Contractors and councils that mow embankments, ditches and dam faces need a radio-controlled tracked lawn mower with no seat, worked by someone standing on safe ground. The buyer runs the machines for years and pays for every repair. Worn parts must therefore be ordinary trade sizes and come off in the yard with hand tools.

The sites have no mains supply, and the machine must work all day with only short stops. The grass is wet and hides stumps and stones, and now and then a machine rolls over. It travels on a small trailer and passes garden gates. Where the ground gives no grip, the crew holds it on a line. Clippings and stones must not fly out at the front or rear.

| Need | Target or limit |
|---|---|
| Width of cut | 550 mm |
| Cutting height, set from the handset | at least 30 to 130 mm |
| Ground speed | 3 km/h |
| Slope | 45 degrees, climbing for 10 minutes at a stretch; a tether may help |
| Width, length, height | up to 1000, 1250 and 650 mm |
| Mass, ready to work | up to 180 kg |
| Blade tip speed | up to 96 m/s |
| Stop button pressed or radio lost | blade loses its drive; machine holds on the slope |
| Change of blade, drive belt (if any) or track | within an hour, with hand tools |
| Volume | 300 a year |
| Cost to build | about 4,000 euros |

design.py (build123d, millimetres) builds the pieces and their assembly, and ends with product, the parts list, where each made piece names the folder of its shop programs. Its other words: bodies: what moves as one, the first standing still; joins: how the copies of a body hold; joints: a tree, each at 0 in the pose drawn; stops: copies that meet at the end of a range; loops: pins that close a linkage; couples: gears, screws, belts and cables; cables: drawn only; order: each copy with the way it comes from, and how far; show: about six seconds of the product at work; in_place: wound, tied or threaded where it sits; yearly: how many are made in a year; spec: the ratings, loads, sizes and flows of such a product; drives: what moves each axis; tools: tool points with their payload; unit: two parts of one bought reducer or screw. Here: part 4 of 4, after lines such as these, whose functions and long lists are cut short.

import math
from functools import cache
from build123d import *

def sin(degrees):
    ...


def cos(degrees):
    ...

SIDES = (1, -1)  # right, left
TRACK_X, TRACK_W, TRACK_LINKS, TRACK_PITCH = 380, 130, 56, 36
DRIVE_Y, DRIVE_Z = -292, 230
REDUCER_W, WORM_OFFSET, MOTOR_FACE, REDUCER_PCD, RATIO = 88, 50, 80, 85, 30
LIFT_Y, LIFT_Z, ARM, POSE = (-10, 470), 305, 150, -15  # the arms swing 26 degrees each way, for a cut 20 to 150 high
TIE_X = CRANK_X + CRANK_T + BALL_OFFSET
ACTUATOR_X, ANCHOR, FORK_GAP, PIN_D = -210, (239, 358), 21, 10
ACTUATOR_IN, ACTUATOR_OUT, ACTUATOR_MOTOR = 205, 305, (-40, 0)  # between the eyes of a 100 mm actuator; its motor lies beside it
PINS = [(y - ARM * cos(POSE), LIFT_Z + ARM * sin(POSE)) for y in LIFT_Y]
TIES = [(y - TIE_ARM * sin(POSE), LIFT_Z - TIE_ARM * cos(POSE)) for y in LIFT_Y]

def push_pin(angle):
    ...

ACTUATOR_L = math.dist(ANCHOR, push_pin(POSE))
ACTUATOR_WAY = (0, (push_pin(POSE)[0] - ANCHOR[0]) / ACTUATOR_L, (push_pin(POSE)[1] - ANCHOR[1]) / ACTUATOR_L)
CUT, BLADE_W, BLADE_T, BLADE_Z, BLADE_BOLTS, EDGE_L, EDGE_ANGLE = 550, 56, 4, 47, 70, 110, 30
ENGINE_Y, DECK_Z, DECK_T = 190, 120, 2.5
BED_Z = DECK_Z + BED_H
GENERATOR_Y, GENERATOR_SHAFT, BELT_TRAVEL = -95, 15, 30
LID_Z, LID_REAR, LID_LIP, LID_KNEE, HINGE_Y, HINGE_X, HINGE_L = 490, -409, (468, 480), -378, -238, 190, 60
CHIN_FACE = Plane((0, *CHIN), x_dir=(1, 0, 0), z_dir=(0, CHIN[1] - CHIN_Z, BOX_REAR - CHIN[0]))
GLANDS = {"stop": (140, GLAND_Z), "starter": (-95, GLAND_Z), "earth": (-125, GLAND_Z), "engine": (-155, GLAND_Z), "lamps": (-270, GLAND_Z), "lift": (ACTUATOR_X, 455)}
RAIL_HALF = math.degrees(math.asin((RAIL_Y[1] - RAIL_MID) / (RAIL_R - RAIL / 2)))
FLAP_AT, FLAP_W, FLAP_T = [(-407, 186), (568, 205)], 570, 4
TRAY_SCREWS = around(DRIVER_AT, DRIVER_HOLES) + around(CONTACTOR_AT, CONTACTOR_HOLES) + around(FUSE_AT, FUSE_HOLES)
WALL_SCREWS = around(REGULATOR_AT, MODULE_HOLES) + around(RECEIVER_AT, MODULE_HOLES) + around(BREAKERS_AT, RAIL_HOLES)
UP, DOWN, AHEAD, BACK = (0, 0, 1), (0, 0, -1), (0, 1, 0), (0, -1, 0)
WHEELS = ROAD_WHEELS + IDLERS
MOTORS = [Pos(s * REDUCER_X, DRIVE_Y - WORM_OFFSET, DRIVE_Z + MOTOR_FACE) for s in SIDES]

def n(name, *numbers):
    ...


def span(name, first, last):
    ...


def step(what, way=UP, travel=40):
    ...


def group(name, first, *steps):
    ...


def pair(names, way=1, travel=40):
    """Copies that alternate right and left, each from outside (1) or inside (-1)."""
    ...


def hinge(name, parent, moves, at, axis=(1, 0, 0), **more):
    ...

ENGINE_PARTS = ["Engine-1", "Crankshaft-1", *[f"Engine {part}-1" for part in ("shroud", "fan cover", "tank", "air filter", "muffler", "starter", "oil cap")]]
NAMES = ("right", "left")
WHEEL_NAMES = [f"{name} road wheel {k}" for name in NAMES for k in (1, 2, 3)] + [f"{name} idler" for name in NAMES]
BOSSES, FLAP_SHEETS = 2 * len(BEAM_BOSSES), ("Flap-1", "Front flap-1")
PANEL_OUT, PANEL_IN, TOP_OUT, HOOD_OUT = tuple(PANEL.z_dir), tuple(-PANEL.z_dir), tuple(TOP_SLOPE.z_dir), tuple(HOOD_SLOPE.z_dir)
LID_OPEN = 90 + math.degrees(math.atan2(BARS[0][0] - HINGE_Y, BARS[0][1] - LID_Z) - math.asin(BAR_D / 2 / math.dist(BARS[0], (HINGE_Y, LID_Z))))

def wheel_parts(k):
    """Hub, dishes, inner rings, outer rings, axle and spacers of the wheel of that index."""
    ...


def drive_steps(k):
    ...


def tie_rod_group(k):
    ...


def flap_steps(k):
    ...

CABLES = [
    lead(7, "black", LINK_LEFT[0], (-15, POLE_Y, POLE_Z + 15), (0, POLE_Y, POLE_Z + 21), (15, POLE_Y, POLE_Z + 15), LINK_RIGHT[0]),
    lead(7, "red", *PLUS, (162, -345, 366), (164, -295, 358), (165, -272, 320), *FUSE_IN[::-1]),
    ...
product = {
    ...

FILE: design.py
    "joins": [
        *[[a, b, "weld"] for a, b in [  # MIG; the hinges are spot welded and the nuts projection welded
            *[(plate, member) for plate in ("Side plate right-1", "Side plate left-1") for member in ("Tray-1", "Front tube-1")],
            *[(f"Side plate {name}-1", f"Sill-{i}") for i, name in enumerate(NAMES, 1)], *[(f"Sill-{k % 2 + 1}", f"Sill sleeve-{k + 1}") for k in range(BOSSES)],
            *[(f"Gusset-{i}", member) for i, name in enumerate(NAMES, 1) for member in (f"Sill-{i}", f"Side plate {name}-1", "Tray-1")],
            *[(f"Side plate {NAMES[k % 2]}-1", f"Pivot boss-{k + 1}") for k in range(4)], ("Side plate left-1", "Actuator bracket-1"), *[("Actuator bracket-1", ear) for ear in n("Actuator ear", 1, 2)],
            *[(f"Track beam-{k % 2 + 1}", f"Beam boss-{k + 1}") for k in range(BOSSES)], *[(f"Yoke plate-{k // 2 + 1}", f"Yoke arm-{k + 1}") for k in range(4)],
            *[(f"{a}-{i}", f"{b}-{i}") for a, b in (("Track beam", "Tension block"), ("Sprocket hub", "Sprocket"), ("Rail arch", "Rear post"), ("Rail arch", "Front post"), ("Rear post", "Lashing eye"), ("Rear post", "Rail bracket")) for i in (1, 2)],
            *[(f"Front post-{i}", f"Rail bracket-{i + 2}") for i in (1, 2)], *[(arch, bar) for arch in n("Rail arch", 1, 2) for bar in n("Cross bar", 1, 2)],
            *[(wheel_parts(k)[0], half) for k in range(len(WHEELS)) for half in wheel_parts(k)[1]],
            *[(f"Lift shaft-{k // 2 + 1}", f"Bell crank-{k + 1}") for k in range(4)], *[("Lift shaft-1", crank) for crank in n("Actuator crank", 1, 2)],
            *[("Deck plate-1", part) for part in ["Deck skirt-1", *span("Deck hanger", 1, 4)]], ("Deck skirt-1", "Deck bumper-1"), ("Blade sleeve-1", "Blade holder-1"),
            *[(wall, part) for wall in n("Box side", 1, 2) for part in ("Box shell-1", "Box top-1", "Gutter-1")],
            *[(f"Rail nut-{k + 1}", f"Side plate {NAMES[k % 2]}-1") for k in range(4)], *[(nut, "Hood-1") for nut in span("Rail nut", 5, 8)],
            *[("Box top-1", leaf) for leaf in n("Hinge leaf", 1, 2)], *[("Lid-1", leaf) for leaf in n("Hinge flap", 1, 2)]]],
        *[[a, b, "press"] for a, b in [
            *[(f"Pivot bush-{i}", f"Pivot boss-{i}") for i in range(1, 5)], *[(f"Hanger bush-{i}", f"Bell crank-{i}") for i in range(1, 5)],
            *zip(span("Clinch nut", 1, 14), ["Side plate right-1", "Side plate left-1", *["Tray-1"] * 2, *["Engine bed-1"] * 4, *["Deck plate-1"] * 6]), *[(part, "Tray-1") for part in span("Standoff", 1, 4)],
            *[(f"Box nut-{k + 1}", f"Side plate {NAMES[k % 2]}-1") for k in range(4)], *[(nut, "Tray-1") for nut in span("Unit nut", 1, len(TRAY_SCREWS + WALL_SCREWS))],
            *[(ring, wheel_parts(k)[0]) for k in range(len(WHEELS)) for ring in wheel_parts(k)[3]],
            *[(f"Drive bearing inner-{i}", f"Drive shaft-{i}") for i in (1, 2)],
            *zip(span("Tube plug", 1, 8), [*n("Rail arch", 1, 2, 1, 2), *n("Rear post", 1, 2), *n("Front post", 1, 2)]), *zip(span("Sill plug", 1, 4), n("Sill", 1, 2, 1, 2))]],
        *[[a, b, "snap"] for a, b in [*[(f"Circlip-{i}", f"Bearing housing-{i}") for i in (1, 2)], *[(f"E clip-{i}", f"Clevis pin-{i}") for i in (1, 2)], ("Light switch-1", "Box shell-1"),
                                      *[(part, "Hood-1") for part in n("Grommet", 1, 2)]]],
        ["Battery pad-1", "Battery clamp-1", "glue"], ["Box seal-1", "Box top-1", "glue"], ["Current sensor-1", "Main fuse-1", "glue"],
    ],
    "joints": [
        *[hinge(f"{name} track", "frame", f"{name} sprocket", (s * TRACK_X, DRIVE_Y, DRIVE_Z), (-1, 0, 0)) for name, s in zip(NAMES, SIDES)],
        *[hinge(f"{name} rotor", "frame", f"{name} rotor", motor.position, UP) for name, motor in zip(NAMES, MOTORS)],
        *[hinge(name, "frame", name, at, (-1, 0, 0)) for name, at in zip(WHEEL_NAMES, WHEELS)],
        hinge("actuator swing", "frame", "actuator", (ACTUATOR_X, *ANCHOR)),
        {"name": "lift", "type": "slide", "on": "actuator", "moves": "actuator rod", "at": [ACTUATOR_X, *push_pin(POSE)], "axis": [-v for v in ACTUATOR_WAY], "range": [ACTUATOR_L - ACTUATOR_OUT, ACTUATOR_L - ACTUATOR_IN]},
        *[hinge(f"{name} lift shaft", "frame", f"{name} lift shaft", (0, y, LIFT_Z), (-1, 0, 0)) for name, y in zip(("rear", "front"), LIFT_Y)],
        hinge("deck", "rear lift shaft", "deck", (0, *PINS[0])),
        *[hinge(f"{name} tie rod", "rear lift shaft", f"{name} tie rod", (s * TIE_X, *TIES[0])) for name, s in zip(NAMES, SIDES)],
        hinge("blade", "deck", "blade", (0, ENGINE_Y, BED_Z), DOWN),
        hinge("generator", "deck", "generator rotor", (0, GENERATOR_Y, BED_Z), DOWN),
        hinge("lid", "frame", "lid", (0, HINGE_Y, LID_Z), (-1, 0, 0), range=[0, LID_OPEN], holds_by="hand"),  # two magnets keep it shut, and open it leans on the cross bar
        *[hinge(f"{name} flap", "frame", f"{name} flap", (0, *at), slack=True) for name, at in zip(("rear", "front"), FLAP_AT)],
    ],
    "stops": [{"joint": "lid", "at": 0, "between": ["Lid-1", "Box side-1"]}, {"joint": "lid", "at": LID_OPEN, "between": ["Lid-1", "Cross bar-1"]},
              *[{"joint": "lift", "at": ACTUATOR_L - end, "between": ["Actuator rod-1", "Actuator-1"]} for end in (ACTUATOR_OUT, ACTUATOR_IN)]],
    "loops": [{"between": ["actuator rod", "rear lift shaft"], "at": [ACTUATOR_X, *push_pin(POSE)], "axis": [1, 0, 0]},
              {"between": ["deck", "front lift shaft"], "at": [0, *PINS[1]], "axis": [1, 0, 0]},
              *[{"between": [f"{name} tie rod", "front lift shaft"], "at": [s * TIE_X, *TIES[1]], "axis": [1, 0, 0]} for name, s in zip(NAMES, SIDES)]],
    "couples": [*[{"follows": f"{name} rotor", "drive": f"{name} track", "ratio": RATIO, "between": [f"Worm-{i}", f"Worm wheel-{i}"], "unit": True} for i, name in enumerate(NAMES, 1)],
                *[{"follows": name, "drive": f"{name.split()[0]} track", "between": [wheel_parts(k)[1][0], f"Sprocket-{1 + (WHEELS[k][0] < 0)}"], "belt": f"Track-{1 + (WHEELS[k][0] < 0)}"} for k, name in enumerate(WHEEL_NAMES)],
                {"follows": "generator", "drive": "blade", "between": ["Generator pulley-1", "Engine pulley-1"], "belt": "V belt-1"}],
    "drives": [*[{"joint": f"{name} track", "by": [f"Track motor-{i}", f"Motor rotor-{i}"], "rated": 51, "peak": 100, "speed": 600, "brake": True} for i, name in enumerate(NAMES, 1)],  # 2.4 N m x 30 x 0.72
               {"joint": "lift", "by": ["Actuator-1", "Actuator rod-1"], "rated": 1500, "peak": 1500, "speed": 8},
               {"joint": "blade", "by": ["Engine-1", "Crankshaft-1"], "rated": 14, "peak": 14, "speed": 18000}],
    "tools": [{"on": "Blade-1", "at": [0, ENGINE_Y, BLADE_Z], "payload_kg": 0}],
    "cables": CABLES,
    "order": [
        {"put": ["Side plate right-1"]}, step(["Tray-1", "Front tube-1"], (-1, 0, 0)), step("Side plate left-1", (-1, 0, 0)), *pair(span("Pivot boss", 1, 4), -1),
        *[group(f"{name} sill", f"Sill-{i}", step(n("Sill sleeve", *range(i, BOSSES + 1, 2)), (1, 0, 0))) for i, name in enumerate(NAMES, 1)], step(["@right sill", "@left sill"], DOWN), *pair(n("Gusset", 1, 2), -1),
        step("Actuator bracket-1", (1, 0, 0)), step(n("Actuator ear", 1, 2)), *pair(span("Rail nut", 1, 4), -1, 10),
        step(n("Sill plug", 1, 2), BACK), step(n("Sill plug", 3, 4), AHEAD), *pair(span("Pivot bush", 1, 4), -1), step([*span("Clinch nut", 1, 4), *span("Unit nut", 1, len(TRAY_SCREWS))], DOWN, 8), *pair(span("Box nut", 1, 4), -1, 10),
        step([*span("Standoff", 1, 4), *span("Unit nut", len(TRAY_SCREWS) + 1, len(TRAY_SCREWS + WALL_SCREWS)), *span("Small gland", 1, len(GLANDS)), "Large gland-1"], AHEAD, 20),
        step([*span("Small gland nut", 1, len(GLANDS)), "Large gland nut-1"], BACK, 20),
        *drive_steps(0), *drive_steps(1),
        group("power unit", "Engine bed-1", step(span("Clinch nut", 5, 8), DOWN), step(ENGINE_PARTS, UP, 100), step(span("Engine bolt", 1, 3), DOWN), step(["Generator-1", "Generator rotor-1"], UP, 60),
              step(span("Washer M6", 1, 4)), step(span("Generator screw", 1, 4)), step("Crank key-1", (1, 0, 0), 20), step(["Engine pulley-1", "Generator pulley-1"], DOWN, 90),
              step("Washer M10-7", DOWN), step("Lock nut M10-5", DOWN), {"put": ["V belt-1"], "in_place": "wound"}),  # laid on with the generator slid forward
        group("cutter", "Blade holder-1", step("Blade sleeve-1"), step("Blade-1", DOWN), step("Blade pilot-1", DOWN), step(n("Blade bolt", 1, 2), DOWN), step(n("Blade nut", 1, 2))),
        group("rear lift shaft", "Lift shaft-1", step("Actuator crank-1", (-1, 0, 0), 90), step("Actuator crank-2", (-1, 0, 0), 70), *pair(n("Bell crank", 1, 2)), *pair(n("Hanger bush", 1, 2), -1, 12), *pair(n("Hanger sleeve", 1, 2))),
        group("front lift shaft", "Lift shaft-2", *pair(n("Bell crank", 3, 4)), *pair(n("Hanger bush", 3, 4), -1, 12), *pair(n("Hanger sleeve", 3, 4))), tie_rod_group(0), tie_rod_group(1),
        group("deck", "Deck plate-1", step("Deck skirt-1", DOWN), step("Deck bumper-1", AHEAD), step(span("Deck hanger", 1, 4)), step(span("Clinch nut", 9, 14)),
              step("@power unit", UP, 200), step(span("Bed bolt", 1, 6), UP, 20), step(span("Lock nut M8", 1, 6), DOWN),
              step("Belt cover-1", DOWN, 90), step(span("Cover bolt", 1, 6), DOWN), step("@cutter", DOWN, 90), step("Centre bolt-1", DOWN, 70),
              step("@rear lift shaft", UP, 200), step("@front lift shaft", UP, 200), *pair(span("Washer M10", 3, 6)), *pair(span("Hanger screw", 1, 4)), *pair(span("Hanger nut", 1, 4), -1, 20),
              step("@right tie rod", (1, 0, 0)), step("@left tie rod", (-1, 0, 0)), *pair(span("Lock nut M10", 1, 4), -1, 28)),
        step("@deck", DOWN, 450), *pair(span("Pivot screw", 1, 4), 1, 50),
        step(["Actuator-1", "Actuator rod-1"], UP, 100), step(n("Clevis pin", 1, 2), (1, 0, 0), 40), step(n("E clip", 1, 2), UP, 20),
        step(["Motor driver-1", "Contactor-1", "Main fuse-1"], UP, 330) | {"path": [[0, -20, 0], [0, 0, 330]]}, step(span("Unit screw", 1, len(TRAY_SCREWS)), UP, 80), step("Current sensor-1", UP, 80),
        step(["Regulator-1", "Receiver-1", "Breakers-1", "Control board-1"], BACK, 100), step([*span("Unit screw", len(TRAY_SCREWS) + 1, len(TRAY_SCREWS + WALL_SCREWS)), *span("Board screw", 1, 4)], BACK),
        *[step(battery, UP, 330) for battery in n("Battery", 1, 2)], group("strap", "Battery clamp-1", step("Battery pad-1", DOWN, 180)), step("@strap", UP, 330), step(n("Clamp screw", 1, 2), UP, 330),
        group("box", "Box shell-1", *pair(n("Box side", 1, 2)), step("Box top-1"), step(["Hinge leaf-1", "Hinge flap-1"], DOWN), step(["Hinge leaf-2", "Hinge flap-2"], DOWN), step("Lid-1"), step("Gutter-1", (1, 0, 0), 620), step("Box seal-1", DOWN),
              step(["Fan-1", *n("Cable saddle", 1, 2)], PANEL_IN), step(n("Lid catch", 1, 2), DOWN, 30) | {"path": [[0, 10, -20]]}, step("Fan guard-1", PANEL_OUT), step(span("Fan screw", 1, 4) + span("Panel screw", 1, 6), PANEL_OUT),
              step(n("Cable saddle", 3, 4), AHEAD), step(n("Panel screw", 7, 8), BACK), step("Cable saddle-5", tuple(-CHIN_FACE.z_dir)), step("Panel screw-9", tuple(CHIN_FACE.z_dir)),
              step(["Meter-1", "Stop button-1", "Main switch-1", "Charge socket-1", "Light switch-1", *span("Push button", 1, 4)], PANEL_OUT, 50),
              step(["Meter nut-1", *span("Ring nut", 1, 3), *span("Button nut", 1, 4)], PANEL_IN, 50), step("Throttle-1", TOP_OUT, 50), step("Ring nut-4", [-v for v in TOP_OUT], 50)),
        step("@box", UP, 350), {"put": n("Box shim", 1, 2), "path": [[0, 100, 0], [0, 0, 30], [0, 140, 0]]}, *pair(span("Box bolt", 1, 4), 1, 12),
        group("hood", "Hood-1", *pair(span("Rail nut", 5, 8), -1, 60), step(n("Grommet", 1, 2), HOOD_OUT, 20), step(n("Lamp", 1, 2), HOOD_OUT), step(span("Lamp bolt", 1, 4), [-v for v in HOOD_OUT], 20)), step("@hood", UP, 250), step(n("Hood bolt", 1, 2)),
        group("rails", "Rail arch-1", step(n("Cross bar", 1, 2), (-1, 0, 0)), step("Rail arch-2", (-1, 0, 0)), step([*n("Rear post", 1, 2), *n("Front post", 1, 2)], DOWN),
              step(span("Rail bracket", 1, 4), AHEAD), step(n("Lashing eye", 1, 2), BACK), step(span("Tube plug", 5, 8), DOWN),
              *[step(n("Tube plug", k, k + 1), (0, t * cos(RAIL_HALF), -sin(RAIL_HALF))) for k, t in ((1, -1), (3, 1))]),
        step("@rails", UP, 320), step(span("Rail shim", 1, 6), UP, 100), *pair(span("Rail bolt", 1, 8), 1, 25),
        *flap_steps(0), *flap_steps(1),
        *[{"put": [track], "in_place": "wound"} for track in n("Track", 1, 2)],  # endless belts, levered on with the idlers drawn back, then tensioned
    ],
    "show": [{"move": {"lift": 75, "blade": 720}, "seconds": 1.5}, {"move": {"lift": -12, "blade": 1800}, "seconds": 1.5},
             {"move": {"right track": 540, "left track": 540, "blade": 3600}, "seconds": 2, "steady": True},
             {"move": {"right track": 810, "left track": 270, "blade": 4680}, "seconds": 1.5, "steady": True}],
    "spec": {"grams": 140000, "volts": 24, "watts": 1500,
             "loads": [*[{"joint": f"{name} track", "newton_metres": 51} for name in NAMES],  # climbing 45 degrees
                       *[{"on": eye, "newtons": 550, "way": list(BACK)} for eye in n("Lashing eye", 1, 2)]]},  # tethered on that slope
}
